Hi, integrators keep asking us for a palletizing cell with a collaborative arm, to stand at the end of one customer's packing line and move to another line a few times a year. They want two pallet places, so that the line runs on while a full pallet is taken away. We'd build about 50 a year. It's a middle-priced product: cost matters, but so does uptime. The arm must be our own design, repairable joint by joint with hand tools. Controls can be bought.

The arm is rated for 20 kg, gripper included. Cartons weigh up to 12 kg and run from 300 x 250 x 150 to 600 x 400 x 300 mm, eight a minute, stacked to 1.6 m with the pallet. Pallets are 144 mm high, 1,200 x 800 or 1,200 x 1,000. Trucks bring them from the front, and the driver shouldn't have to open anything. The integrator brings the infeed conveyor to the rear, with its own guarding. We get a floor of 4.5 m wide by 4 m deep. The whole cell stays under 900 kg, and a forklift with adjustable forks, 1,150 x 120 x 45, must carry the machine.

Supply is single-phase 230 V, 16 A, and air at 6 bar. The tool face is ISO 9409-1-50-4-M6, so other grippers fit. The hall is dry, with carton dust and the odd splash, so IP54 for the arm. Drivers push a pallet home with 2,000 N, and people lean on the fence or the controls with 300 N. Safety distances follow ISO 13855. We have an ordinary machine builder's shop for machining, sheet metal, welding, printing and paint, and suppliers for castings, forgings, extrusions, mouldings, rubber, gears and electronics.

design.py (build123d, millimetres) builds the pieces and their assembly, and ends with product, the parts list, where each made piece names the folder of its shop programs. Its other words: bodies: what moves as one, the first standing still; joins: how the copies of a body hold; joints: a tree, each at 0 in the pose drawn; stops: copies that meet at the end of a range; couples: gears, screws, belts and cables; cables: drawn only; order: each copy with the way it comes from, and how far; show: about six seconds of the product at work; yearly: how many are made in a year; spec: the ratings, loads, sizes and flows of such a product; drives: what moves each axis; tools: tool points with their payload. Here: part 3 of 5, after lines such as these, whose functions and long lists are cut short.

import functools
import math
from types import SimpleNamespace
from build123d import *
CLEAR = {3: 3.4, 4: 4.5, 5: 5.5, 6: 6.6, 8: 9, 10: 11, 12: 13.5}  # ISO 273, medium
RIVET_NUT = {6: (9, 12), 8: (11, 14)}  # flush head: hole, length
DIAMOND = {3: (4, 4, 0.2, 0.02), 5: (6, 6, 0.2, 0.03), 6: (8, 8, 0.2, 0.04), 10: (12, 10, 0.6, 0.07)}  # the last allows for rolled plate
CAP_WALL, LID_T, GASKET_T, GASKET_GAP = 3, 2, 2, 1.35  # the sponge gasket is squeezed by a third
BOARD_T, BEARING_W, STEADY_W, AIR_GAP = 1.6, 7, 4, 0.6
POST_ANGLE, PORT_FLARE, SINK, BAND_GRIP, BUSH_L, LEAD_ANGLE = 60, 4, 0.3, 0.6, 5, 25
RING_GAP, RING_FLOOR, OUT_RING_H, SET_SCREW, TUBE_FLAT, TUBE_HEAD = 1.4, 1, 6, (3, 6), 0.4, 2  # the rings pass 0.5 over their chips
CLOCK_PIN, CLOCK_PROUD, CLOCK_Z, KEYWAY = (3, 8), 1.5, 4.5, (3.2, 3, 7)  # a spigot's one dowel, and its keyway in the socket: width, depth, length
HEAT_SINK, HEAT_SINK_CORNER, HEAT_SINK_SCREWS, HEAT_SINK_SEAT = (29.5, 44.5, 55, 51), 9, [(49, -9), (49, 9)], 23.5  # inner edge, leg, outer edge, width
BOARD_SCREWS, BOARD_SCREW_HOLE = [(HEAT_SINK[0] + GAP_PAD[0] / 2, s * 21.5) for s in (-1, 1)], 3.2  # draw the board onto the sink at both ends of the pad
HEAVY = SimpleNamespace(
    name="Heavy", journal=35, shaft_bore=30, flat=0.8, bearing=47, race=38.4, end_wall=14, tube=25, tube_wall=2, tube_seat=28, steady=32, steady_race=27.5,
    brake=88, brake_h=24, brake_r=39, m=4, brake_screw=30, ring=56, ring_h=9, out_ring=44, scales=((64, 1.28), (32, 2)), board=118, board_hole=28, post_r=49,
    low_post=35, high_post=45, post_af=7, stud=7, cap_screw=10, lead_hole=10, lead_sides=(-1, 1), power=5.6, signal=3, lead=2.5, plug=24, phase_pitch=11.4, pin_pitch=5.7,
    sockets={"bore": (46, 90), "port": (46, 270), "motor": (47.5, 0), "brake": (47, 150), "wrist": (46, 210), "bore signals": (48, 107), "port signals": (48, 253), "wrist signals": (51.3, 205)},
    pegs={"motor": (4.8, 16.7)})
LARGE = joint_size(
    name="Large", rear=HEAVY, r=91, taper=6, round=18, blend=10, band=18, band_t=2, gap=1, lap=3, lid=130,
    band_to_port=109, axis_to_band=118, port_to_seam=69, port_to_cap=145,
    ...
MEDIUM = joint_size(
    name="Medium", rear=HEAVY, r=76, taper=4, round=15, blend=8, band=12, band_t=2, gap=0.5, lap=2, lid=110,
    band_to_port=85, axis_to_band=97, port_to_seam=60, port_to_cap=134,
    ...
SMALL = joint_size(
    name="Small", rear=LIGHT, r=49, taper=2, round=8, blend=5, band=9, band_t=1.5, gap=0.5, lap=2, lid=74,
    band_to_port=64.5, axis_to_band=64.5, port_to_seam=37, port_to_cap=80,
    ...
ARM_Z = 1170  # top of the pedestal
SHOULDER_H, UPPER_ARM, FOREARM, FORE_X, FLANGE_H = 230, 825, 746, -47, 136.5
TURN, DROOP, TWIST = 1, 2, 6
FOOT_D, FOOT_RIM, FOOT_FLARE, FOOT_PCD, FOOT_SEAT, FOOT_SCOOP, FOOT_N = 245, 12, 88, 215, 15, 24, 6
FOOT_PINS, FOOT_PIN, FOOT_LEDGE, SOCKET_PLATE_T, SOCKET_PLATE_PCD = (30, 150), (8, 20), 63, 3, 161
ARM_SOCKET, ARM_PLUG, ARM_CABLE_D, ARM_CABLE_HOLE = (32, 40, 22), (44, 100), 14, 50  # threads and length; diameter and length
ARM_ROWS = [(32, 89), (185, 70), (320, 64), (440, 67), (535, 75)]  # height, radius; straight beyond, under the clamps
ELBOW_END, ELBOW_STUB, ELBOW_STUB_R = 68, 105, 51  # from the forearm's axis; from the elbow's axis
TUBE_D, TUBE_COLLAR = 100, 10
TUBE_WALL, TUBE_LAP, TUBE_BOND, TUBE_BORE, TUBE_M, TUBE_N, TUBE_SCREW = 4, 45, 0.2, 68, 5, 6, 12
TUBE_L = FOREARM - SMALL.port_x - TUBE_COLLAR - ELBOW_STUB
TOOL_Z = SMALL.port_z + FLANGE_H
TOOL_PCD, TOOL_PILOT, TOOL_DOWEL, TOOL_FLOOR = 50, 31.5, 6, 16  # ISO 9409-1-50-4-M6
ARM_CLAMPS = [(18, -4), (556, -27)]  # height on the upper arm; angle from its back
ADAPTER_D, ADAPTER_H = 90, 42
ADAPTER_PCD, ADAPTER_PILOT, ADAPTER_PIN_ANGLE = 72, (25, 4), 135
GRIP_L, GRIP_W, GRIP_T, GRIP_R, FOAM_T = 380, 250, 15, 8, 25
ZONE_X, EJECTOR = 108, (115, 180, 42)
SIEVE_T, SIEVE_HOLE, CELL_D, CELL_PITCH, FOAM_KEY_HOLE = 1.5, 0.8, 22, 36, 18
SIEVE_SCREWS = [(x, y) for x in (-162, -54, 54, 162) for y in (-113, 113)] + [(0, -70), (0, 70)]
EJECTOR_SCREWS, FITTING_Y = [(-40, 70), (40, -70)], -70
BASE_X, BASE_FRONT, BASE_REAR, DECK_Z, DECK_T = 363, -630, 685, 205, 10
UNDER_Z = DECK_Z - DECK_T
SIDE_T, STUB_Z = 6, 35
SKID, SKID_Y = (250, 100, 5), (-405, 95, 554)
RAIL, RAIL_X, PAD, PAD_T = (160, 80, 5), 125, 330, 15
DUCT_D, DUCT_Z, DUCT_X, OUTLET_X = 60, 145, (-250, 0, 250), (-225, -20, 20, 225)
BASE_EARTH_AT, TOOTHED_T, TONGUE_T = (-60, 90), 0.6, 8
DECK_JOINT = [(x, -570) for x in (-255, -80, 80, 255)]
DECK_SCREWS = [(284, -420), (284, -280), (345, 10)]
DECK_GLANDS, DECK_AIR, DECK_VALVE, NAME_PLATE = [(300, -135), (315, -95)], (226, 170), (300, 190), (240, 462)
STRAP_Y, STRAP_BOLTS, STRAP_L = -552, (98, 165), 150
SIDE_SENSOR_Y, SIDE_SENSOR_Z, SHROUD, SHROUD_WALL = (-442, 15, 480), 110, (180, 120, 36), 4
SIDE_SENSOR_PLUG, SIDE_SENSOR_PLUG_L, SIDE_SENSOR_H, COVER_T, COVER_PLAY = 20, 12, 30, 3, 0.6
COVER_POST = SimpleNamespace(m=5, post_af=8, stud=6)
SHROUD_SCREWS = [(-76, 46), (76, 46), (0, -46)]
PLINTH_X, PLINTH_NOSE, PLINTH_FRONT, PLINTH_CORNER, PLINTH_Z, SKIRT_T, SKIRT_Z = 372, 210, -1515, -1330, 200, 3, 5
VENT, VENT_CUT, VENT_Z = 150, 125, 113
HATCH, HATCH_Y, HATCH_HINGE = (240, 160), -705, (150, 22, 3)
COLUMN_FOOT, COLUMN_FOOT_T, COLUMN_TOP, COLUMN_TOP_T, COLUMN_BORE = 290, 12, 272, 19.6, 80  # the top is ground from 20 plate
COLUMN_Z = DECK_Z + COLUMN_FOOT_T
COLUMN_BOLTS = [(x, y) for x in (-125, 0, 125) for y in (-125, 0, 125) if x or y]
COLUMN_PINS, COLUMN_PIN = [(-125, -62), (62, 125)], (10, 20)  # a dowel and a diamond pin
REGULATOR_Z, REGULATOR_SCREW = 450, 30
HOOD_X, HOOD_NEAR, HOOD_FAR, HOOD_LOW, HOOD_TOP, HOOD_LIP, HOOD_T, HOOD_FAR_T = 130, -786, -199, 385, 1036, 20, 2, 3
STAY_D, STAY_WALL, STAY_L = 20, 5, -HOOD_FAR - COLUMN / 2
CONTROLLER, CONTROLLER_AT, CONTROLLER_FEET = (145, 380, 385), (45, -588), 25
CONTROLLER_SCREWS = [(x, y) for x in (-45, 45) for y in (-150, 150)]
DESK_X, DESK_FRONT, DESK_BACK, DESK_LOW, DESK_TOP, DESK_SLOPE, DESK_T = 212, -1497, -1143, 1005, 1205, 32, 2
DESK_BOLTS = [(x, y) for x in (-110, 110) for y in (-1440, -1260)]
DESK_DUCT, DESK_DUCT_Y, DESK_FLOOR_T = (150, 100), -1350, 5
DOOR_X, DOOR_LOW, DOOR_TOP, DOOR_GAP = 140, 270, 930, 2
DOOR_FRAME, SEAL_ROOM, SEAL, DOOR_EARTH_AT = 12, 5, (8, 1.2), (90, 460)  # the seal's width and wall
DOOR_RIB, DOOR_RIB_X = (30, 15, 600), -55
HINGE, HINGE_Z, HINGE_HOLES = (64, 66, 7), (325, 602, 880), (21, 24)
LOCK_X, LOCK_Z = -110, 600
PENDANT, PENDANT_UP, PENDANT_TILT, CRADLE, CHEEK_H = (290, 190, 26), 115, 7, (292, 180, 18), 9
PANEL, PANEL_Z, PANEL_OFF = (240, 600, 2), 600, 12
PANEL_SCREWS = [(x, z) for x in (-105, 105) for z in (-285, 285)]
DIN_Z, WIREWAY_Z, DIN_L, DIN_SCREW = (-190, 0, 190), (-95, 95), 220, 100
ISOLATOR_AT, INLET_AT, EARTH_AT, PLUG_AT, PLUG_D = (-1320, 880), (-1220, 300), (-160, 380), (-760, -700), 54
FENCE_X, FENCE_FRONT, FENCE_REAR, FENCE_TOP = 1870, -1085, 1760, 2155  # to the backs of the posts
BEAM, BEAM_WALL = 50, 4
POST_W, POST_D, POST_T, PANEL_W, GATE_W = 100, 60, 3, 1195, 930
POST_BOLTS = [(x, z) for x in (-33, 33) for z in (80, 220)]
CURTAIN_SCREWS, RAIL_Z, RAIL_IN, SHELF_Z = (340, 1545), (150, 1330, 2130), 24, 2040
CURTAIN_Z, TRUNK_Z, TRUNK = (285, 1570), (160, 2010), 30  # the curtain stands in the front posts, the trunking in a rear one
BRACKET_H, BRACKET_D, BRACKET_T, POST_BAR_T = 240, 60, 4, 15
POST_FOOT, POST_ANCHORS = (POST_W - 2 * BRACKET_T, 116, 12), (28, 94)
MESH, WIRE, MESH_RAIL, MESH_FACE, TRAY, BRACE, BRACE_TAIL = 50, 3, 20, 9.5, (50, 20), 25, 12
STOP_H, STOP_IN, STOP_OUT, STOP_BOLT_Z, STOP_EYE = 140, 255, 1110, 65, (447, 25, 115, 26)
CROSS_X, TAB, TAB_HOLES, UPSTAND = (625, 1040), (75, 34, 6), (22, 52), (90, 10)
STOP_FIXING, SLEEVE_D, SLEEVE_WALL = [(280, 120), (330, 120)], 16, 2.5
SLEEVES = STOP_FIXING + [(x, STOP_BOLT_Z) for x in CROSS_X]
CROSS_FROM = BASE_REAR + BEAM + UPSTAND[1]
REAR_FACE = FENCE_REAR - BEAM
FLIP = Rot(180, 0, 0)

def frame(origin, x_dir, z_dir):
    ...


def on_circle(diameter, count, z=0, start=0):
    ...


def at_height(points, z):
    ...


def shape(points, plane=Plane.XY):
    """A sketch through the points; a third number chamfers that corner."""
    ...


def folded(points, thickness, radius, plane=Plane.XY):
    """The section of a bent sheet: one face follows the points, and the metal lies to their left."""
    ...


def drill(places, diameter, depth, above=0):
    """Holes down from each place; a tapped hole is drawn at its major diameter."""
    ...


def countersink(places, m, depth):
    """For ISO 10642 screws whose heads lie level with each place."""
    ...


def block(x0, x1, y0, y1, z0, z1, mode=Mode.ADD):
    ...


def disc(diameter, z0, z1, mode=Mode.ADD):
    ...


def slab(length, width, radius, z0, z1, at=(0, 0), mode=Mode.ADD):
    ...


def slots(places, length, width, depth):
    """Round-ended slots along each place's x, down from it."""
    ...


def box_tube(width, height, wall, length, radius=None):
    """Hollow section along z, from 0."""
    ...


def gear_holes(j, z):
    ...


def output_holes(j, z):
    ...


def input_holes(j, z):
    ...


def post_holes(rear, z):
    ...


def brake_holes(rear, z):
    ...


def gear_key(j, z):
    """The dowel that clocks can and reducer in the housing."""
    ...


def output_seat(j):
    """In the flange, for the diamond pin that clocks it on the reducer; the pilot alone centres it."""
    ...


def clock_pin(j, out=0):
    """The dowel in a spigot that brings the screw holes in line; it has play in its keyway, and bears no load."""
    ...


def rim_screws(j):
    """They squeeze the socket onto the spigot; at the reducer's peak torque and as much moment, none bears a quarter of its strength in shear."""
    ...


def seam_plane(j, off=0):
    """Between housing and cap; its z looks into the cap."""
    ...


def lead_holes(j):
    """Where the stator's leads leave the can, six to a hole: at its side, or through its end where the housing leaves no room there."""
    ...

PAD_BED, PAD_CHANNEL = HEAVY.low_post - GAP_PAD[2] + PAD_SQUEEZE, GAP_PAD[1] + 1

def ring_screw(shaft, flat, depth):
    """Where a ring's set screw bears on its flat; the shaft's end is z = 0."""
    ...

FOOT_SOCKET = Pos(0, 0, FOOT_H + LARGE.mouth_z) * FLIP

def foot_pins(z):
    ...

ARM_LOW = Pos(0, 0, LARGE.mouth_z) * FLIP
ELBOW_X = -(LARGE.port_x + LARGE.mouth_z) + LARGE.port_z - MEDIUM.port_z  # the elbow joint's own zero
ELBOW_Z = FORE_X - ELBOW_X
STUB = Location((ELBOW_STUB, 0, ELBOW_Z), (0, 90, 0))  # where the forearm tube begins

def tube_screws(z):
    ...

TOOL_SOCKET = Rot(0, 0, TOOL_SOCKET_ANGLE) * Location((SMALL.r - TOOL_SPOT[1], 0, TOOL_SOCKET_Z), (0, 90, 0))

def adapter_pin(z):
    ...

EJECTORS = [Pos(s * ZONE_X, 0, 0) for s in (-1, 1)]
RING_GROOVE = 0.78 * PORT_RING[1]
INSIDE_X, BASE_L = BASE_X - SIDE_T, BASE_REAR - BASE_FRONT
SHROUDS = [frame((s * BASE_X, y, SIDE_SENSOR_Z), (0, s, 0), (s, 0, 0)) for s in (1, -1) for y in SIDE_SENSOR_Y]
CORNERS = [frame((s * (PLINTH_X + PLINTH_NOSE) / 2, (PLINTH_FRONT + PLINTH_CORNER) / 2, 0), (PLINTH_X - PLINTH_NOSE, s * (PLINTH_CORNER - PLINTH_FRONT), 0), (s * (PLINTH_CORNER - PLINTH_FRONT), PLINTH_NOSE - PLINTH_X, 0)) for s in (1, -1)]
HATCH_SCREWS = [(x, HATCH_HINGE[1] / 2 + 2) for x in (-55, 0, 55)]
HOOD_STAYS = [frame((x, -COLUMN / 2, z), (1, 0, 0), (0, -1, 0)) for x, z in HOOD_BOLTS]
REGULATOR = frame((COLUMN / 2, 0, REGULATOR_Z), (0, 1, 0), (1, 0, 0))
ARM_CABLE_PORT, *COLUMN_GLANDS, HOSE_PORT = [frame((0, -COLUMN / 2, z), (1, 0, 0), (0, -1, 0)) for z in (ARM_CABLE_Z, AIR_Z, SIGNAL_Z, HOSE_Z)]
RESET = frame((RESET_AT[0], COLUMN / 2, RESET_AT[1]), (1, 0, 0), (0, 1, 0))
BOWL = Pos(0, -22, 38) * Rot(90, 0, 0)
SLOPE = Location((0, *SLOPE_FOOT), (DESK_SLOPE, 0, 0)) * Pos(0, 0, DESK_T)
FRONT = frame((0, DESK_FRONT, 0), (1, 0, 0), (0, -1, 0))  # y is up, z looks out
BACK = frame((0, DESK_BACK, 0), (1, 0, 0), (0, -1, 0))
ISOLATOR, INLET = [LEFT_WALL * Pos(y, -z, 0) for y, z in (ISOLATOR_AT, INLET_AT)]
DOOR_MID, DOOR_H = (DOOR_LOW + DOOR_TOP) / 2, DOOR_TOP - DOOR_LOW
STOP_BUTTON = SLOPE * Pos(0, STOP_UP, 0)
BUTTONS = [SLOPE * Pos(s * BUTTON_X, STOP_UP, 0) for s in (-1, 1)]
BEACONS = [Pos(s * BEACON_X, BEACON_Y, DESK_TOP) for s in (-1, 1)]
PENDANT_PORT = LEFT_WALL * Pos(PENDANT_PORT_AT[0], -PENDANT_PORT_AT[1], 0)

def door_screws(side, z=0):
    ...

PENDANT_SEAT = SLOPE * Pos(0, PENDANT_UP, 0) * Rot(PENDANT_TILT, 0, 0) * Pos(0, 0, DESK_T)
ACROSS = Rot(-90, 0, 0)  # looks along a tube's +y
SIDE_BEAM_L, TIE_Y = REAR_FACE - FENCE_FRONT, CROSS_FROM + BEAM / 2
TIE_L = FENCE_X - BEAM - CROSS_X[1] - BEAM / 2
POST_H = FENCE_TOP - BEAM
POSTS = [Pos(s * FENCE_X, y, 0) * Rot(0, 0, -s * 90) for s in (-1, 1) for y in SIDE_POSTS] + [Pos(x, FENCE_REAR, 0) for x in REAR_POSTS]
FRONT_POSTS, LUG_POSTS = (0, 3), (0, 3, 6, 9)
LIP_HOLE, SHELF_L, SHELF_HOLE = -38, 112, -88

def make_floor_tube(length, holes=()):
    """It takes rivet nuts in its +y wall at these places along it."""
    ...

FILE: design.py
def make_cross_tube():
    return make_floor_tube(REAR_FACE - CROSS_FROM)


def make_tie_tube():
    return make_floor_tube(TIE_L)


def make_side_beam():
    return make_floor_tube(SIDE_BEAM_L, [TIE_Y + BEAM / 2 + hole - FENCE_FRONT for hole in TAB_HOLES])


def make_rear_beam():
    holes = [x + BEAM / 2 + hole for x in CROSS_X for hole in TAB_HOLES] + [FENCE_X - BEAM - hole for hole in TAB_HOLES]
    return make_floor_tube(2 * FENCE_X, [FENCE_X + s * x for s in (-1, 1) for x in holes])


def make_beam_tab():
    with BuildPart() as tab:
        block(0, TAB[0], -TAB[1] / 2, TAB[1] / 2, 0, TAB[2])
        drill([Pos(x, 0, TAB[2]) for x in TAB_HOLES], CLEAR[8], TAB[2])
    return tab.part


def make_upstand():
    with BuildPart() as plate:
        block(-BEAM / 2, BEAM / 2, 0, UPSTAND[0], 0, UPSTAND[1])
        drill([Pos(0, STOP_BOLT_Z, UPSTAND[1])], 10, UPSTAND[1])
    return plate.part


EYE_SCREWS = (-18, 18)


def make_pallet_stop():
    """Along z from its inner end; its x is up."""
    x, z, long, wide = STOP_EYE
    face = lambda along, height: Pos(height - STOP_H / 2, BEAM / 2, along - STOP_IN) * ACROSS
    with BuildPart() as stop:
        box_tube(STOP_H, BEAM, BEAM_WALL, STOP_OUT - STOP_IN)
        drill([face(*hole) for hole in SLEEVES], SLEEVE_D, BEAM)
        slots([face(x, z) * Rot(0, 0, 90)], long, wide, BEAM)
        countersink([Location((-STOP_H / 2, 0, x + u - STOP_IN), (0, -90, 0)) for u in EYE_SCREWS], 4, BEAM_WALL)
    return stop.part


def make_stop_sleeve():
    """Welded through the stop, so that a bolt doesn't crush it."""
    with BuildPart() as sleeve:
        disc(SLEEVE_D, 0, BEAM)
        disc(SLEEVE_D - 2 * SLEEVE_WALL, 0, BEAM, Mode.SUBTRACT)
    return sleeve.part


def make_stop_cap():
    with BuildPart() as cap:
        slab(STOP_H, BEAM, 2 * BEAM_WALL, 0, POST_T)
    return cap.part


def make_pallet_sensor():
    with BuildPart() as sensor:
        slab(50, 30, 3, 0, 24)
        with Locations(Pos(0, 0, 15) * Rot(90, 0, 0)):
            Cylinder(6, 36)
        drill([Pos(u, 0, 0) * FLIP for u in EYE_SCREWS], 4, 8)
    return sensor.part


def make_post():
    """A channel that opens toward -y, with a lip across its top; z = 0 is the floor."""
    half, lip, bend = POST_W / 2, POST_W / 2 - 3 * POST_T, 2 * POST_T
    flanges = lambda z: [frame((s * half, -RAIL_IN, z), (0, 0, 1), (s, 0, 0)) for s in (-1, 1)]
    with BuildPart() as post:
        extrude(folded([(half, -POST_D), (half, 0), (-half, 0), (-half, -POST_D)], POST_T, POST_T, Plane.XY.offset(BEAM)), POST_H, dir=(0, 0, 1))
        block(bend - half, half - bend, -bend, 0, FENCE_TOP - bend - POST_T, FENCE_TOP, Mode.SUBTRACT)
        extrude(folded([(0, FENCE_TOP - bend - POST_T), (0, FENCE_TOP), (8 - POST_D, FENCE_TOP)], POST_T, POST_T, Plane.YZ), lip, both=True)
        slots(flanges(RAIL_Z[0]) + flanges(RAIL_Z[1] + 25), 70, CLEAR[8], POST_T)
        drill(flanges(RAIL_Z[2]), CLEAR[8], POST_T)  # in both flanges of the end posts too
        drill([Pos(x, 0, z) * ACROSS for x, z in POST_BOLTS], CLEAR[8], POST_T)
        drill([Pos(0, 0, z) * ACROSS for z in CURTAIN_SCREWS], CLEAR[5], POST_T)
        drill([Pos(0, LIP_HOLE, FENCE_TOP)], CLEAR[6], POST_T)
    return post.part


def make_post_bracket():
    half = POST_W / 2
    with BuildPart() as bracket:
        extrude(folded([(-half, BRACKET_D), (-half, 0), (half, 0), (half, BRACKET_D)], BRACKET_T, BRACKET_T), BRACKET_H, dir=(0, 0, 1))
        extrude(shape([(BRACKET_D, 0.4 * BRACKET_H), (BRACKET_D, BRACKET_H), (24, BRACKET_H)], Plane.YZ), POST_W, both=True, mode=Mode.SUBTRACT)
        drill([Pos(x, BRACKET_T, z) * ACROSS for x, z in POST_BOLTS], CLEAR[8], BRACKET_T)
    return bracket.part


def make_post_bar():
    """Stands behind each post but the two at the front."""
    with BuildPart() as bar:
        block(-POST_W / 2, POST_W / 2, 0, BRACKET_H, 0, POST_BAR_T)
        drill(at_height(POST_BOLTS, POST_BAR_T), 8, POST_BAR_T)
    return bar.part


def make_fence_lug():
    """At a front post it fills the bracket, whose flanges are welded to it as gussets."""
    wide, long, thick = POST_FOOT
    with BuildPart() as lug:
        block(-wide / 2, wide / 2, 0, long, 0, thick)
        fillet(lug.edges().filter_by(Axis.Z), 6)
        drill([Pos(0, y, thick) for y in POST_ANCHORS], CLEAR[12], thick)  # for two M12 floor anchors
    return lug.part


def make_tray_shelf():
    with BuildPart() as shelf:
        block(-35, 35, -POST_T - SHELF_L, -POST_T, 0, POST_T)
        drill([Pos(0, SHELF_HOLE, POST_T)], CLEAR[6], POST_T)
    return shelf.part


def make_cable_tray(length, holes):
    wide, high = TRAY
    with BuildPart() as tray:
        block(-length / 2, length / 2, -wide / 2, wide / 2, 0, high)
        block(-length / 2, length / 2, 1 - wide / 2, wide / 2 - 1, 1, high, Mode.SUBTRACT)
        with Locations((0, 0, 0.5)):
            with GridLocations(50, 28, int(length // 50), 2):
                Box(28, 7, 1, mode=Mode.SUBTRACT)
        drill([Pos(x, 0, 1) for x in holes], CLEAR[6], 1)
    return tray.part


def make_mesh(width):
    """Welded wire in the plane of x and y, from the lowest rail to the highest."""
    columns, rows = int((width - 20) // MESH), round((RAIL_Z[2] - RAIL_Z[0]) / MESH)
    pitch = (RAIL_Z[2] - RAIL_Z[0]) / rows
    cell = Wire.make_rect(MESH - WIRE, pitch - WIRE)
    cells = [at * cell for at in GridLocations(MESH, pitch, columns, rows).local_locations]
    with BuildPart() as mesh:
        extrude(Face(Wire.make_rect(columns * MESH + WIRE, rows * pitch + WIRE), cells), WIRE, dir=(0, 0, 1), clean=False)
    return mesh.part


def make_mesh_rail(width):
    with BuildPart() as rail:
        disc(MESH_RAIL, -width / 2, width / 2)
        disc(MESH_RAIL - 3, 20 - width / 2, width / 2 - 20, Mode.SUBTRACT)
        drill([Pos(0, 0, width / 2)], 8, width)
        block(-MESH_RAIL, MESH_RAIL, MESH_FACE, MESH_RAIL, -width, width, Mode.SUBTRACT)
    return rail.part


def make_light_curtain():
    """Drawn in its post."""
    with BuildPart() as curtain:
        slab(30, 30, 4, *CURTAIN_Z, (0, -POST_T - 27))
        for z in CURTAIN_SCREWS:
            block(-20, 20, -POST_T - 22, -POST_T, z - 15, z + 15)
        drill([Pos(0, -POST_T, z) * ACROSS for z in CURTAIN_SCREWS], 5, 12)
    return curtain.part


TRUNK_Y = -POST_T - 12 - TRUNK / 2


def make_post_trunking():
    """Brings the curtain's two leads down from the tray; drawn in its post."""
    with BuildPart() as trunking:
        slab(TRUNK, TRUNK, 4, *TRUNK_Z, (0, TRUNK_Y))
        for z in CURTAIN_SCREWS:
            block(-20, 20, TRUNK_Y + 5, -POST_T, z - 15, z + 15)
        slab(TRUNK - 3, TRUNK - 3, 2.5, *TRUNK_Z, (0, TRUNK_Y), Mode.SUBTRACT)
        drill([Pos(0, -POST_T, z) * ACROSS for z in CURTAIN_SCREWS], 5, 12)
    return trunking.part


BRACE_ENDS = [[(POSTS[k] * Pos(0, LIP_HOLE, FENCE_TOP - POST_T)).position for k in pair] for pair in ((1, 7), (4, 8))]
BRACE_L = (BRACE_ENDS[0][1] - BRACE_ENDS[0][0]).length


def make_brace():
    with BuildPart() as brace:
        box_tube(BRACE, BRACE, 2, BRACE_L + 2 * BRACE_TAIL)
        drill([Pos(0, BRACE / 2, BRACE_TAIL + z) * ACROSS for z in (0, BRACE_L)], RIVET_NUT[6][0], 2)
    return brace.part


# ================================================================ where the arm's pieces stand
TURRET = Pos(0, 0, ARM_Z + SHOULDER_H) * Rot(0, 0, TURN)
FORE = TURRET * Pos(0, 0, UPPER_ARM) * Rot(-DROOP, 0, 0)
WRIST = FORE * Pos(0, FOREARM, 0) * Rot(DROOP, 0, 0)
WRIST_X = FORE_X + SMALL.port_z - SMALL.port_x - SMALL.mouth_z
WRIST_Y = SMALL.port_x + SMALL.mouth_z - SMALL.port_z
TOOL = WRIST * Pos(WRIST_X, WRIST_Y, -FLANGE_H) * Rot(0, 0, TWIST)

HOUSINGS = [
    TURRET * frame((0, 0, LARGE.port_z), (-1, 0, 0), (0, 0, -1)),
    TURRET * frame((-LARGE.port_x - LARGE.mouth_z, 0, 0), (0, 0, 1), (1, 0, 0)),
    TURRET * frame((ELBOW_X, 0, UPPER_ARM), (0, 0, -1), (1, 0, 0)),
    FORE * frame((FORE_X + SMALL.port_z, FOREARM, 0), (0, -1, 0), (-1, 0, 0)),
    WRIST * frame((WRIST_X, -SMALL.port_z, 0), (1, 0, 0), (0, 1, 0)),
    WRIST * frame((WRIST_X, WRIST_Y, SMALL.port_z), (0, -1, 0), (0, 0, -1))]
OUTPUTS = [
    Pos(0, 0, ARM_Z) * FOOT_SOCKET,
    HOUSINGS[0] * LARGE.port,
    FORE * frame((ELBOW_X, 0, 0), (0, 1, 0), (1, 0, 0)),
    HOUSINGS[4] * SMALL.port,
    HOUSINGS[5] * SMALL.port,
    TOOL * FLIP * Pos(0, 0, -TOOL_Z)]
JOINTS = [LARGE, LARGE, MEDIUM, SMALL, SMALL, SMALL]
ARM = HOUSINGS[1] * LARGE.port * ARM_LOW.inverse()
TUBE = OUTPUTS[2] * STUB
PLUG = TUBE * Pos(0, 0, TUBE_L)
GRIPPER = TOOL * Pos(0, 0, -ADAPTER_H)
UPPER_X = ELBOW_X + MEDIUM.port_z

CLAMPS = [TURRET * Pos(UPPER_X, 0, LARGE.port_x + z) * Rot(0, 0, angle - 90) for z, angle in ARM_CLAMPS]
CLAMPS += [FORE * frame((FORE_X, ELBOW_STUB + y, 0), (0, 0, 1), (0, 1, 0)) for y in (TUBE_LAP / 2, TUBE_L - TUBE_LAP / 2)]
CLAMP_D = [2 * ARM_ROWS[0][1], 2 * ARM_ROWS[-1][1], TUBE_D, TUBE_D]


# ================================================================ every copy with its place and body, in the order of assembly
PLACES, BODIES, JOINS, SCREWS = {}, {"frame": []}, [], {}
X, Y, Z = (1, 0, 0), (0, 1, 0), (0, 0, 1)


def spot(place, x=0, y=0, z=0):
    return [round(v, 3) for v in (place * Pos(x, y, z)).position]


def way(place, x=0, y=0, z=1):
    return [round(v, 6) for v in ((place * Pos(x, y, z)).position - place.position).normalized()]


def stand(piece, places, body="frame"):
    """Lists copies of a piece, and gives their names."""
    places, known = places if isinstance(places, list) else [places], PLACES.setdefault(piece, [])
    names = [f"{piece}-{len(known) + k + 1}" for k in range(len(places))]
    known += places
    BODIES.setdefault(body, []).extend(names)
    return names


def put(names, side=None, travel=0):
    return {"put": names, "from": list(side), "travel": travel} if side else {"put": names}


def group(name, steps, side=None, travel=0):
    return [{"group": name, "steps": steps}, put(["@" + name], side, travel)]


def join(how, names, others):
    """Each of names to its like among others, or to the one other."""
    JOINS.extend([a, b, how] for a, b in zip(names, others * len(names) if len(others) == 1 else others))
    return names


def each(piece, places, travel, body="frame", onto=None, sign=1):
    """Steps that bring in each copy along its own axis; onto is the kind of join and what it is joined to."""
    names, ways = stand(piece, places, body), {}
    if onto:
        join(onto[0], names, onto[1])
    for name, place in zip(names, places):
        ways.setdefault(tuple(round(v, 5) for v in way(place, z=sign)), []).append(name)
    return [put(together, side, travel) for side, together in ways.items()]


def screw(standard, m, length, places, body="frame", travel=0):
    piece = f"{ {'ISO4762': 'Cap screw', 'ISO7380': 'Button screw', 'ISO10642': 'Sunk screw', 'ISO4017': 'Bolt'}[standard]} M{m}x{length}"
    SCREWS[piece] = (standard, m, length)
    return each(piece, places, travel or length + 6, body)


def nuts(kind, m, places, onto=None):
    """Each stands on its place, and comes in along that place's z."""
    return each(f"{kind} M{m}", places, 20, onto=onto)


def dowels(size, places, onto, body="frame", kind="Dowel"):
    """Each is pressed in from above, and its lower end stands at its place."""
    return each(f"{kind} {size[0]}x{size[1]}", places, size[1] + 4, body, ("press", onto))


def diamond_pin(hole, place, onto, body="frame"):
    """The place is the mouth of its seat, and its x points at the dowel or pilot that the pin works with."""
    seat = DIAMOND[hole][1]
    return each(f"Diamond pin {hole}", [place * Pos(0, 0, -seat)], seat + 4, body, ("press", onto))


def via(steps, side, travel):
    """The same steps, reached from another side."""
    return [{"put": step["put"], "path": [[round(v * step["travel"], 3) for v in step["from"]], [round(v * travel, 3) for v in side]]} for step in steps]


def on(place, places):
    return [place * at for at in places]


# ---------------------------------------------------------------- base, plinth and pedestal
def upright(y):
    """A plate that stands across the machine, with its rear face at y."""
    return frame((0, y, 0), X, (0, -1, 0))


skids = stand("Skid", [frame((-INSIDE_X, y, SKID[1] / 2), Y, X) for y in SKID_Y])
rails = stand("Base rail", [frame((s * RAIL_X, BASE_FRONT + SIDE_T, SKID[1] + RAIL[1] / 2), X, Y) for s in (-1, 1)])
pad = stand("Pedestal pad", Pos(0, 0, UNDER_Z - PAD_T))
sides = stand("Base side", [frame((x, 0, 0), Y, X) for x in (-BASE_X, INSIDE_X)])
ends = stand("Base front", upright(BASE_FRONT + SIDE_T)) + stand("Base rear", upright(BASE_REAR))
deck = stand("Deck", Pos(0, 0, UNDER_Z))
for names, others in [(skids, [r]) for r in rails + sides] + [(rails, pad), (sides, deck), (ends[1:], deck)] + [(sides, [e]) for e in ends]:
    join("weld", names, others)  # MIG
ORDER = [put(skids), put(rails, Z, 100), put(pad, Z, 100), put(sides[:1], (-1, 0, 0), 100), put(sides[1:], X, 100), put(ends[:1], (0, -1, 0), 100), put(ends[1:], Y, 100)]
for s, side in zip((-1, 1), sides):
    ORDER += nuts("Weld nut", 10, [frame((s * INSIDE_X, STRAP_Y, z), Y, (-s, 0, 0)) for z in STRAP_BOLTS], ("weld", [side]))
ORDER += nuts("Weld nut", 10, [frame((s * x, BASE_REAR - SIDE_T, z), X, (0, -1, 0)) for s in (-1, 1) for x, z in STOP_FIXING], ("weld", ends[1:])) + [put(deck, Z, 100)]
ORDER += each("Sensor shroud", SHROUDS, 60, onto=("weld", [side for side in sides[::-1] for _ in SIDE_SENSOR_Y]))
BASE_EARTH = frame((BASE_EARTH_AT[0], BASE_FRONT, BASE_EARTH_AT[1]), X, (0, -1, 0))
ORDER += each("Earth washer", [BASE_EARTH], 20) + screw("ISO7380", 5, 8, [BASE_EARTH * Pos(0, 0, TOOTHED_T)])
ORDER += each("Duct bush", [frame((x, BASE_FRONT, DUCT_Z), X, (0, -1, 0)) for x in DUCT_X], 20, onto=("snap", ends[:1]))
OUTLETS = [frame((x, BASE_REAR, DUCT_Z), X, Y) for x in OUTLET_X]  # pallet sensors and light curtain unplug here
ORDER += each("Field socket", OUTLETS, 20)

plinth = stand("Plinth top", Pos(0, 0, UNDER_Z))
skirt = join("weld", stand("Plinth skirt", Location()), plinth)
straps = join("weld", stand("Plinth strap", [frame((x, 0, 0), Y, X) for x in (-BASE_X - SIDE_T, BASE_X)]), skirt)
lugs = [corner * Rot(90, 0, 0) * Rot(0, 180, 0) for corner in CORNERS]
ledge = join("weld", stand("Hatch ledge", Pos(0, HATCH_Y - HATCH[1] - 1, UNDER_Z - SKIRT_T)), plinth)
ORDER += group("plinth", [
    put(plinth), put(join("weld", stand("Plinth tongue", Pos(0, 0, UNDER_Z - TONGUE_T)), plinth) + ledge, (0, 0, -1), 50),
    *nuts("Weld nut", 8, [at * FLIP for at in at_height(DESK_BOLTS, UNDER_Z)], ("weld", plinth)), put(skirt, (0, 0, -1), 250), put(straps, Y, 200),
    *[put(join("weld", stand("Anchor lug", lug), skirt), way(lug, 0, 1, 0), 100) for lug in lugs]], (0, -1, 0), 200)
ORDER += screw("ISO7380", 8, 20, at_height(DECK_JOINT, DECK_Z))
ORDER += screw("ISO7380", 10, 20, [frame((s * (BASE_X + SIDE_T), STRAP_Y, z), Y, (s, 0, 0)) for s in (-1, 1) for z in STRAP_BOLTS])

vents = [corner * Pos(0, VENT_Z, 0) for corner in CORNERS]
ORDER += [put(join("snap", stand("Fan grille", vents[0]), skirt) + stand("Fan", vents[0] * Pos(0, 0, -8)), way(vents[0]), 120)]
ORDER += [put(join("snap", stand("Outlet grille", vents[1]), skirt), way(vents[1]), 80)]

HATCH_PIN = frame((0, HATCH_Y, PLINTH_Z + HATCH_HINGE[2]), Y, Z)
hatch = stand("Hatch", Pos(0, HATCH_Y, UNDER_Z), "hatch")
ORDER += [put(hatch, Z, 50), put(stand("Hatch hinge fixed leaf", HATCH_PIN) + stand("Hatch hinge moving leaf", HATCH_PIN, "hatch"), Z, 50)]
for s, body in ((1, "frame"), (-1, "hatch")):
    ORDER += screw("ISO10642", 4, 8, [HATCH_PIN * Pos(s * y, x, 0) for x, y in HATCH_SCREWS], body)

ORDER += each("Cover standoff", [at * hole for at in SHROUDS for hole in at_height(SHROUD_SCREWS, 0)], 60)
ORDER += each("Side sensor", SHROUDS, 60) + each("Shroud cover", [at * Pos(0, 0, SIDE_SENSOR_H) for at in SHROUDS], 60)
ORDER += screw("ISO7380", COVER_POST.m, 10, [at * hole for at in SHROUDS for hole in at_height(SHROUD_SCREWS, SIDE_SENSOR_H + COVER_T)])
ORDER += screw("ISO7380", 6, 10, at_height(DECK_SCREWS, DECK_Z))
ORDER += each("Cable gland", at_height(DECK_GLANDS, DECK_Z), 20) + each("Air bulkhead", [Pos(*DECK_AIR, DECK_Z)], 20) + each("Air tee", [Location((*DECK_VALVE, DECK_Z), (0, 0, 55))], 20)
ORDER += each("Name plate", [Pos(*NAME_PLATE, DECK_Z)], 20, onto=("glue", deck))

column, column_top = stand("Pedestal tube", Pos(0, 0, COLUMN_Z)), stand("Pedestal top", Pos(0, 0, ARM_Z - COLUMN_TOP_T))
ORDER += dowels(COLUMN_PIN, at_height(COLUMN_PINS[:1], UNDER_Z), deck)
ORDER += diamond_pin(COLUMN_PIN[0], frame((*COLUMN_PINS[1], DECK_Z), Vector(COLUMN_PINS[0]) - Vector(COLUMN_PINS[1]), Z), deck)  # it stands on the pad
ORDER += group("pedestal", [
    put(column), put(join("weld", stand("Pedestal foot", Pos(0, 0, DECK_Z)), column), (0, 0, -1), 50),
    put(join("weld", column_top, column), Z, 50)], Z, 100)
ORDER += [step for at in at_height(COLUMN_BOLTS, COLUMN_Z) for step in screw("ISO4762", 12, 35, [at])] + each("Cable gland", COLUMN_GLANDS, 20) + each("Hose elbow", [HOSE_PORT], 20)
ORDER += each("Pedestal bush", [ARM_CABLE_PORT], 20, onto=("snap", column)) + each("Reset button", [RESET], 40)
ORDER += [put(stand("Filter regulator", REGULATOR) + stand("Filter bowl", REGULATOR * BOWL), X, 100)]
ORDER += screw("ISO7380", 5, 10, [REGULATOR * Pos(s * REGULATOR_SCREW, 0, 3) for s in (-1, 1)])

# ---------------------------------------------------------------- hood and controller
hood = stand("Hood", Location())
CONTROL = Pos(*CONTROLLER_AT, HOOD_LOW + HOOD_T)
ORDER += each("Hood stay", HOOD_STAYS, 50)
ORDER += group("hood", [
    put(hood), put(join("weld", stand("Hood near end", upright(HOOD_NEAR + HOOD_T)), hood), (0, -1, 0), 50),
    put(join("weld", stand("Hood far end", upright(HOOD_FAR)), hood), Y, 50)], (0, -1, 0), 100)  # TIG
ORDER += screw("ISO4017", 8, 110, [at * Pos(0, 0, STAY_L + HOOD_FAR_T) for at in HOOD_STAYS])
ORDER += [{"put": stand("Controller", CONTROL) + stand("Controller cover", CONTROL), "path": [[0, 0, 30], [300, 0, 0]]}]
ORDER += screw("ISO4017", 8, 16, [CONTROL * at * FLIP for at in at_height(CONTROLLER_SCREWS, -HOOD_T)])

# ---------------------------------------------------------------- console
desk, back = stand("Console body", Location()), stand("Console back", BACK)
roof = join("weld", stand("Console top", Location()), desk)
DOORWAY, EARTH = FRONT * Pos(0, DOOR_MID, 0), BACK * Pos(*EARTH_AT, 0)
SEAL_SEAT = DOORWAY * Pos(0, 0, -DESK_T - SEAL_ROOM)
spacer = join("weld", stand("Door spacer", SEAL_SEAT), desk)
door_stop = join("weld", stand("Door stop", SEAL_SEAT * Pos(0, 0, -DESK_T)), spacer)
floor = join("weld", stand("Console floor", Pos(0, 0, PLINTH_Z)), desk)
cradle = join("weld", stand("Pendant cradle", SLOPE * Pos(0, PENDANT_UP, 0)), roof)
cheeks = join("weld", stand("Cradle cheek", [SLOPE * frame((x, PENDANT_UP, 0), Y, X) for x in (-CRADLE[0] / 2 - DESK_T, CRADLE[0] / 2)]), cradle)
ORDER += group("console", [
    put(desk), *each("Clinch nut", [FRONT * at * FLIP for at in door_screws(1, -DESK_T)], 10, onto=("press", desk)),
    put(spacer, Y, 400), put(door_stop, Y, 400), put(floor, (0, 0, -1), 50), put(roof, (0, 1, 1), 250),
    put(cradle, way(SLOPE), 50), put(cheeks, way(SLOPE), 50),
    *group("console back", [put(join("weld", back, desk)), *each("Panel standoff", [BACK * Pos(x, PANEL_Z + z, 0) for x, z in PANEL_SCREWS], 20, onto=("press", back)),
                            *each("Earth stud", [EARTH], 20, onto=("press", back), sign=-1)], Y, 100)], Z, 100)


def earth_nut(stud, body="frame"):
    """The toothed washer bites through the coat."""
    return each("Earth washer", [stud * Pos(0, 0, DESK_T)], 20, body) + each("Earth nut", [stud * Pos(0, 0, DESK_T + TOOTHED_T)], 20, body)


ORDER += via(earth_nut(EARTH), (0.4, -1, 0), 450)
ORDER += via(screw("ISO4762", 8, 16, at_height(DESK_BOLTS, PLINTH_Z + DESK_FLOOR_T), travel=150), (0, -1, 0), 400)


def panel_mount(names, place, nut="Panel nut M22", deep=48):
    """A unit goes in from outside, and its nut through the doorway."""
    seat, middle = place * Pos(0, 0, -DESK_T) * FLIP, Vector(0, DESK_DUCT_Y, DOOR_TOP - 100)
    clear = Vector(spot(seat, z=deep))
    return [put(names, way(place), 70), {"put": stand(nut, seat), "path": [spot(Pos(clear - seat.position)), spot(Pos(middle - clear)), [0, -400, 0]]}]


ORDER += each("Stop guard", [STOP_BUTTON], 30)
ORDER += panel_mount(stand("Stop button", STOP_BUTTON) + stand("Stop mushroom", STOP_BUTTON * Pos(0, 0, 2), "stop"), STOP_BUTTON)
for at in BUTTONS:
    ORDER += panel_mount(stand("Pallet button", at), at, "Panel nut M19")
for at in BEACONS:
    ORDER += panel_mount(stand("Beacon", at) + stand("Beacon lens", at * Pos(0, 0, 22)), at, deep=22)
ORDER += panel_mount(stand("Isolator", ISOLATOR), ISOLATOR, deep=80)
for at in (INLET, PENDANT_PORT):
    ORDER += panel_mount(stand("Cable gland", at), at, "Panel nut M20")

SWITCHGEAR = BACK * Pos(0, PANEL_Z, DESK_T + PANEL_OFF)
DEVICES = {  # width, height, depth; rail and places along it
    "Main breaker": ((36, 85, 72), 2, [-90]), "Contactor": ((45, 80, 86), 2, [-46, 2]), "Power supply": ((63, 120, 112), 2, [66]),
    "Safety controller": ((45, 100, 112), 1, [-75]), "IO block": ((64, 100, 70), 1, [-16]), "Branch breaker": ((36, 90, 80), 1, [40]), "Network switch": ((30, 100, 80), 1, [80]),
    "Terminal row": ((180, 90, 66), 0, [0])}
din = stand("DIN rail", [SWITCHGEAR * Pos(0, z, PANEL[2]) for z in DIN_Z])
back_plate = stand("Back plate", SWITCHGEAR)
steps = [put(back_plate), *each("Clinch nut", [SWITCHGEAR * Pos(s * DIN_SCREW, z, 0) * FLIP for z in DIN_Z + WIREWAY_Z for s in (-1, 1)], 10, onto=("press", back_plate))]
steps += [put(din + stand("Wireway", [SWITCHGEAR * Pos(0, z, PANEL[2]) for z in WIREWAY_Z]), (0, -1, 0), 80)]
steps += screw("ISO7380", 5, 8, [SWITCHGEAR * Pos(s * DIN_SCREW, z, PANEL[2] + t) for rows, t in ((DIN_Z, 1), (WIREWAY_Z, 1.5)) for z in rows for s in (-1, 1)])
for device, (_, row, xs) in DEVICES.items():
    steps += [put(join("snap", stand(device, SWITCHGEAR * Pos(x, DIN_Z[row], PANEL[2])), [din[row]]), (0, -1, 0), 130) for x in xs]
ORDER += group("switchgear", steps, (0, -1, 0), 400)
ORDER += screw("ISO4762", 5, 10, on(SWITCHGEAR, at_height(PANEL_SCREWS, PANEL[2])))

ORDER += each("Door seal", [SEAL_SEAT], 30, onto=("glue", door_stop))
LOCK, DOOR_EARTH = FRONT * Pos(LOCK_X, LOCK_Z, 0), FRONT * Pos(*DOOR_EARTH_AT, 0) * FLIP
HINGES = [FRONT * Pos(DOOR_X, z, HINGE[2]) for z in HINGE_Z]
door = stand("Door", FRONT, "door")
ORDER += group("door", [
    put(door), *each("Clinch nut", [FRONT * at * FLIP for at in door_screws(-1, -DESK_T)], 10, "door", ("press", door)),
    put(join("weld", stand("Door rib", frame((DOOR_RIB_X, DESK_FRONT + DESK_T, DOOR_MID), X, Z), "door"), door), Y, 30),
    *each("Earth stud", [DOOR_EARTH], 20, "door", ("press", door), -1), *earth_nut(DOOR_EARTH, "door"),
    put(stand("Lock barrel", LOCK, "door") + stand("Lock plug", LOCK, "lock"), (0, -1, 0), 40),
    *each("Lock nut", [LOCK * Pos(0, 0, -DESK_T) * FLIP], 20, "door"), put(stand("Lock cam", LOCK * Rot(0, 0, 90), "lock"), Y, 20)], (0, -1, 0), 100)
ORDER += [put(stand("Door hinge fixed leaf", at) + stand("Door hinge moving leaf", at, "door"), (0, -1, 0), 30) for at in HINGES]
ORDER += screw("ISO10642", 5, 12, on(FRONT, door_screws(1, HINGE[2]))) + screw("ISO10642", 5, 12, on(FRONT, door_screws(-1, HINGE[2])), "door")

HANDSET = PENDANT_SEAT * Pos(0, DESK_T, 0)
pendant = join("rests", stand("Pendant", HANDSET), cradle) + stand("Pendant face", HANDSET)
pendant += stand("Pendant keys", HANDSET * Pos(112, 76, PENDANT[2] - 0.5)) + stand("Pendant stop", HANDSET * Pos(112, 158, PENDANT[2] - 0.5))
MAINS_PLUG = frame((*PLUG_AT, PLUG_D / 2), X, Y)
ORDER += [put(pendant, way(HANDSET), 80), put(stand("Mains plug", MAINS_PLUG), Z, 80)]

# ---------------------------------------------------------------- arm
AXES = ["base", "shoulder", "elbow", "wrist 1", "wrist 2", "wrist 3"]
LINKS = ["frame", "turret", "upper arm", "forearm", "wrist link 1", "wrist link 2", "tool"]
CARRIERS = [LINKS[k + (k < 2)] for k in range(6)]  # the first two housings turn about their own outputs
DRIVEN = [LINKS[k + (k >= 2)] for k in range(6)]
BRAKES = {"Large": "Heavy", "Medium": "Elbow", "Small": "Light"}  # the elbow's is the heavy one with weaker springs
MOTORS, CAPS = [], []


def clock(j, socket, spigot, body):
    return dowels(CLOCK_PIN, [socket * clock_pin(j, CLOCK_PROUD - CLOCK_PIN[1])], spigot, body)


def build_joint(k):
    """The steps that build joint k on the bench, with threadlocker on every screw; its cap waits for the harness."""
    j, at, out, body, driven, spin = JOINTS[k], HOUSINGS[k], OUTPUTS[k], CARRIERS[k], DRIVEN[k], AXES[k] + " rotor"
    rear, size, front, behind = j.rear, j.name + " ", way(at), way(at, z=-1)
    reducer = stand(size + "reducer case", at, body) + stand(size + "reducer output", out, driven) + stand(size + "reducer input", at, spin)
    shaft, can = stand(size + "rotor shaft", at, spin), stand(size + "motor can", at, body)
    stator, rotor = join("glue", stand(size + "stator", at, body), can), join("glue", stand(size + "rotor", at, spin), shaft)  # epoxy
    seat, steady_seat, brake_seat = [at * Pos(0, 0, z) for z in (j.bearing_z, j.steady_z, j.can_z)]
    bearing = join("press", stand(rear.name + " bearing inner ring", seat, spin), shaft) + stand(rear.name + " bearing outer ring", seat, body)  # the can slides on and off
    steady = join("glue", stand(rear.name + " tube bearing outer ring", steady_seat, spin), shaft) + stand(rear.name + " tube bearing inner ring", out * Pos(0, 0, j.steady_z), driven)  # the tube slides in and out
    brake = stand(BRAKES[j.name] + " brake", brake_seat, body) + stand(BRAKES[j.name] + " brake disc", brake_seat, spin)  # its hub slides on the shaft's flat
    flange = stand(size + "output flange", out, driven)
    lane = at * Rot(0, 0, 180)  # the tube's flat, and so its ring's screw, looks out between the board's sockets
    tube = join("press", stand(size + "cable tube", lane, driven), flange)
    housing, cap = stand(size + "housing", at, body), stand(size + "cap", at, body)
    MOTORS.append((stator + rotor, [reducer[2], reducer[1]]))
    turned = lambda places: [at * place * FLIP for place in places]
    CAPS.extend([
        put(cap, behind, 130), *screw("ISO4762", rear.m, rear.cap_screw, turned(post_holes(rear, j.post_z - CAP_WALL)), body, 70),
        put(join("glue", stand(size + "lid", at * Pos(0, 0, j.cap_z + LID_T), body), cap), behind, 20)])  # by a ring of tape, which peels off for service

    def ring(name, end, on_body, *sizes):
        return [put(stand(f"{rear.name} {name} ring", end, on_body), behind, 20), *each("Set screw M3x6", [end * ring_screw(*sizes) * Pos(0, 0, SET_SCREW[1])], 20, on_body)]

    cooling, clamping = [], []
    if rear is HEAVY:
        foot = brake_seat * FLIP
        sink = stand("Heat sink", foot, body)
        cooling = [put(sink, behind, 60), *screw("ISO4762", rear.m, 30, on(foot, at_height(HEAT_SINK_SCREWS, HEAT_SINK_SEAT)), body),
                   put(join("glue", stand("Gap pad", foot * Pos(0, 0, PAD_BED), body), sink), behind, 60)]  # self-adhesive
        clamping = screw("ISO4762", 3, 8, on(foot, at_height(BOARD_SCREWS, rear.low_post + BOARD_T)), body)
    return [
        put(housing), put(join("glue", stand(size + "slide ring", at * Pos(0, 0, j.slide_z), body), housing), front, 20),  # self-adhesive
        *dowels(j.key, on(at, gear_key(j, j.seat_z - 0.4 * j.key[1])), housing, body),
        *group(AXES[k] + " drive", [
            put(reducer), *group(AXES[k] + " shaft", [put(shaft), put(rotor, behind, 120), put(steady, front, 70)], behind, 20),
            *screw("ISO4762", rear.m, j.in_screw, turned(input_holes(j, j.in_z - j.in_web)), spin), put(bearing, behind, 60),
            *group(AXES[k] + " can", [put(can), put(stator, front, 110), *each(rear.name + " lead bush", [at * hole * Pos(0, 0, -BUSH_L - 0.2) for hole in lead_holes(j)], 10, body, ("glue", can))], behind, 170),
            put(brake, behind, 40), *screw("ISO4762", rear.m, rear.brake_screw, turned(brake_holes(rear, j.brake_z)), body),
            *ring("motor", at * Pos(0, 0, j.shaft_z), spin, rear.journal, rear.flat, rear.ring_h - RING_FLOOR)], front, 210),
        *screw("ISO4762", j.gear_m, j.gear_screw, on(at, gear_holes(j, j.gear_t)), body),
        *group(AXES[k] + " output", [put(flange), put(tube, front, 230), *clock(j, out, flange, driven), *diamond_pin(j.key[0], out * output_seat(j), flange, driven)], front, 230),
        *screw("ISO4762", j.out_m, j.out_screw, on(out, output_holes(j, j.flange_z)), driven),
        *cooling, *each(rear.name + " low standoff", turned(post_holes(rear, j.can_z)), 90, body),
        put(stand(rear.name + " drive board", at * Pos(0, 0, j.board_z) * FLIP, body), behind, 80), *clamping,
        *ring("output", lane * Pos(0, 0, j.tube_z), driven, rear.tube, TUBE_FLAT, OUT_RING_H - RING_FLOOR),
        *each(rear.name + " high standoff", turned(post_holes(rear, j.board_z - BOARD_T)), 60, body),
        put(join("glue", stand(size + "gasket", at * Location(seam_plane(j)), body), housing), behind, 130)]


def couple_up(j, socket, body, holder, band="band"):
    """The radial screws of a socket, tightened crosswise with the spigot on its shoulder, and the band that is stretched over them."""
    name = join("clamp", stand(f"{j.name} {band}", socket * Pos(0, 0, j.mouth_z), body), [holder])  # it grips by its own stretch
    return screw("ISO10642", j.rim_m, j.rim_screw, on(socket, rim_screws(j)), body) + [{"put": name, "in_place": "opened"}]


PORTS = [at * j.port for at, j in zip(HOUSINGS, JOINTS)]
ARM_INLET = Pos(0, 0, ARM_Z + FOOT_LEDGE - SOCKET_PLATE_T) * FLIP  # the arm's cable has slack to be unplugged with the foot lifted
ORDER += dowels(FOOT_PIN, foot_pins(ARM_Z - FOOT_PIN[1] / 2), column_top)
ORDER += group("foot", [
    put(stand("Foot", Pos(0, 0, ARM_Z))),
    *group("arm inlet", [put(stand("Socket plate", ARM_INLET * FLIP)), *each("Arm socket", [ARM_INLET], 20), *each("Panel nut M32", [ARM_INLET * FLIP * Pos(0, 0, SOCKET_PLATE_T)], 20)], (0, 0, -1), 90),
    *screw("ISO7380", 4, 10, on(ARM_INLET, on_circle(SOCKET_PLATE_PCD, 3))), *each("Arm plug", [ARM_INLET * Pos(0, 0, ARM_SOCKET[2])], 30)], Z, 100)
ORDER += screw("ISO4762", 12, 30, on_circle(FOOT_PCD, FOOT_N, ARM_Z + FOOT_SEAT))
ORDER += group("base joint", build_joint(0), Z, 60) + couple_up(LARGE, OUTPUTS[0], "frame", "Foot-1")
ORDER += group("shoulder joint", build_joint(1), way(PORTS[0], z=-1), 60) + couple_up(LARGE, PORTS[0], "turret", "Large housing-1")
arm = stand("Upper arm", ARM, "upper arm")
ORDER += group("upper arm", [put(arm), *clock(LARGE, PORTS[1], arm, "upper arm"), *clock(MEDIUM, PORTS[2], arm, "upper arm")], Z, 60)
ORDER += couple_up(LARGE, PORTS[1], "upper arm", "Large housing-2", "link band")
ORDER += group("elbow joint", build_joint(2), Z, 60) + couple_up(MEDIUM, PORTS[2], "upper arm", "Medium housing-1", "link band")
elbow = stand("Forearm elbow", OUTPUTS[2], "forearm")
tube = join("glue", stand("Forearm tube", TUBE, "forearm"), elbow)
plug = join("glue", stand("Wrist plug", PLUG, "forearm"), tube)
ORDER += group("forearm", [
    put(elbow), put(tube, way(TUBE), 60), put(plug, way(TUBE), 60), *clock(SMALL, PORTS[3], plug, "forearm"),
    *screw("ISO10642", TUBE_M, TUBE_SCREW, on(TUBE, tube_screws(TUBE_LAP / 2) + tube_screws(TUBE_L - TUBE_LAP / 2)), "forearm")], way(OUTPUTS[2]), 60)
CAPS += [put(join("glue", stand("Medium lid", OUTPUTS[2] * Pos(0, 0, ELBOW_Z + ELBOW_END - LID_T) * FLIP, "forearm"), elbow), way(OUTPUTS[2]), 20)]
ORDER += couple_up(MEDIUM, OUTPUTS[2], "forearm", elbow[0])
for k in (3, 4, 5):
    ORDER += group(AXES[k] + " joint", build_joint(k), way(PORTS[k]), 40) + couple_up(SMALL, PORTS[k], CARRIERS[k], f"Small housing-{k - 2}", "white band" if k == 3 else "band")
ORDER += group("tool flange", [put(stand("Tool flange", OUTPUTS[5], "tool")), *each("Tool socket", [OUTPUTS[5] * TOOL_SOCKET], 15, "tool")], (0, 0, -1), 40)
ORDER += couple_up(SMALL, OUTPUTS[5], "tool", "Tool flange-1")
ORDER += CAPS  # each finished lead was passed through the next bore as its coupling closed, and is now plugged into its board

adapter, plate = stand("Tool adapter", TOOL, "tool"), stand("Gripper plate", GRIPPER, "tool")
ORDER += group("adapter", [put(adapter), *each("Dowel", [TOOL * Pos(TOOL_PCD / 2, 0, -7), GRIPPER * adapter_pin(7)[0] * FLIP], 15, "tool", ("press", adapter))], (0, 0, -1), 30)
ORDER += screw("ISO4762", 6, 20, [TOOL * at * FLIP for at in on_circle(TOOL_PCD, 4, -11, 45)], "tool")
AIR_ELBOWS = [GRIPPER * at * Pos(0, FITTING_Y, EJECTOR[2]) * Rot(0, 0, turn) for at, turn in zip(EJECTORS, (-90, 90))]
SIEVE = GRIPPER * Pos(0, 0, -GRIP_T - SIEVE_T)
sieve = join("glue", stand("Restrictor sheet", SIEVE, "tool"), plate)  # sealant
ORDER += group("gripper", [
    put(plate), *each("Port ring", [GRIPPER * at * Pos(0, 0, RING_GROOVE / 2) for at in EJECTORS], 10, "tool"), *each("Ejector", on(GRIPPER, EJECTORS), 50, "tool"),
    *screw("ISO4762", 4, 20, [GRIPPER * at * hole for at in EJECTORS for hole in at_height(EJECTOR_SCREWS, 15)], "tool"), *each("Air elbow", AIR_ELBOWS, 15, "tool"),
    put(sieve, (0, 0, -1), 20), *screw("ISO7380", 4, 8, [SIEVE * at * FLIP for at in at_height(SIEVE_SCREWS, 0)], "tool"),
    put(join("glue", stand("Foam pad", SIEVE * Pos(0, 0, -FOAM_T), "tool"), sieve), (0, 0, -1), 40)], (0, 0, -1), 80)  # self-adhesive
ORDER += screw("ISO4762", 6, 16, [GRIPPER * at * FLIP for at in on_circle(ADAPTER_PCD, 4, 7 - GRIP_T)], "tool", 60)
for at, name, body, link in zip(CLAMPS, ("Lower", "Upper", "Forearm", "Forearm"), ("upper arm", "upper arm", "forearm", "forearm"), ("Upper arm-1", "Upper arm-1", tube[0], tube[0])):
    ORDER += [{"put": join("clamp", stand(name + " hose clamp", at, body), [link]) + stand(name + " clamp strap", at, body), "in_place": "opened"}]

# ---------------------------------------------------------------- pallet stops, floor beams and fence
def tab_steps(place, beam):
    return put(join("weld", stand("Beam tab", place), beam), Z, 60)


def tab_nuts(places, beam):
    return nuts("Rivet nut", 8, [at * Pos(x, 0, -RIVET_NUT[8][1]) for at in places for x in TAB_HOLES], ("crimp", beam))


def tab_bolts(places):
    return screw("ISO4017", 8, 20, [at * Pos(x, 0, TAB[2]) for at in places for x in TAB_HOLES])

def bracket_steps(beam, posts):
    steps = []
    for k in posts:
        front = k in FRONT_POSTS
        bracket = join("weld", stand("Post bracket", POSTS[k]) if front else stand("Post bar", POSTS[k] * upright(POST_BAR_T)), beam)
        steps += [put(bracket, way(POSTS[k], 0, 1, 0), 80)]
        if front:
            steps += nuts("Weld nut", 8, [POSTS[k] * Pos(x, BRACKET_T, z) * ACROSS for x, z in POST_BOLTS], ("weld", bracket))
        if k in LUG_POSTS:
            steps += [put(join("weld", stand("Fence lug", POSTS[k] * Pos(0, BRACKET_T if front else POST_BAR_T, 0)), bracket), way(POSTS[k], 0, 1, 0), 130)]
    return steps


late_bolts = []
for s, side in ((-1, "left"), (1, "right")):
    out, mid = (s, 0, 0), BASE_REAR + BEAM / 2
    stop, eye = stand("Pallet stop", frame((s * STOP_IN, mid, STOP_H / 2), Z, out)), Pos(s * STOP_EYE[0], mid, BEAM_WALL)
    ORDER += group(side + " stop", [
        put(stop), put(join("weld", stand("Stop cap", frame((s * STOP_OUT, mid, STOP_H / 2), Z, out)), stop), out, 30),
        *each("Stop sleeve", [frame((s * x, BASE_REAR, z), X, Y) for x, z in SLEEVES], 60, onto=("weld", stop)),
        put(stand("Pallet sensor", eye), (-s, 0, 0), 250), *screw("ISO10642", 4, 10, [eye * Pos(u, 0, -BEAM_WALL) * FLIP for u in EYE_SCREWS])], Y, 100)
    ORDER += screw("ISO4017", 10, 65, [frame((s * x, BASE_REAR + BEAM, z), X, Y) for x, z in STOP_FIXING])
    cross = stand("Cross tube", [frame((s * x, CROSS_FROM, BEAM / 2), X, Y) for x in CROSS_X])
    tie = join("weld", stand("Tie tube", frame((s * (CROSS_X[1] + BEAM / 2), TIE_Y, BEAM / 2), Y, out)), cross[1:])
    tabs = [frame((s * (x + BEAM / 2), REAR_FACE, BEAM / 2), out, (0, -1, 0)) for x in CROSS_X]
    tabs += [frame((s * (FENCE_X - BEAM), TIE_Y + BEAM / 2, BEAM / 2), Y, (-s, 0, 0)), frame((s * (FENCE_X - BEAM), REAR_FACE, BEAM / 2), (-s, 0, 0), (0, -1, 0))]
    for k, x in enumerate(CROSS_X):
        upstand = join("weld", stand("Upstand", Pos(s * x, 0, 0) * upright(CROSS_FROM)), [cross[k]])
        ORDER += group(f"{side} tie {k + 1}", [put([cross[k]]), put(upstand, (0, -1, 0), 30), tab_steps(tabs[k], [cross[k]])] + ([put(tie, out, 50), tab_steps(tabs[2], tie)] if k else []), Y, 100)
    ORDER += screw("ISO7380", 10, 60, [frame((s * x, BASE_REAR, STOP_BOLT_Z), X, (0, -1, 0)) for x in CROSS_X])
    beam = stand("Side beam", frame((s * (FENCE_X - BEAM / 2), FENCE_FRONT, BEAM / 2), (0, 0, -s), Y))
    ORDER += group(side + " beam", [put(beam), tab_steps(tabs[3], beam), *bracket_steps(beam, (0, 1, 2) if s < 0 else (3, 4, 5)), *tab_nuts(tabs[2:3], beam)], out, 200) + tab_bolts(tabs[2:3])
    late_bolts += tabs[:2] + tabs[3:]
beam = stand("Rear beam", frame((-FENCE_X, FENCE_REAR - BEAM / 2, BEAM / 2), Z, X))
ORDER += group("rear beam", [put(beam), *bracket_steps(beam, (6, 7, 8, 9)), *tab_nuts(late_bolts, beam)], Y, 200) + tab_bolts(late_bolts)

for k, at in enumerate(POSTS):
    post = stand("Fence post", at)
    ORDER += group(f"post {k + 1}", [put(post), put(join("weld", stand("Tray shelf", at * Pos(0, 0, SHELF_Z)), post), way(at, 0, -1, 0), 130)], Z, 300)
    ORDER += screw("ISO4017", 8, 16, [at * Pos(x, -POST_T, z) * Rot(90, 0, 0) for x, z in POST_BOLTS], travel=80)
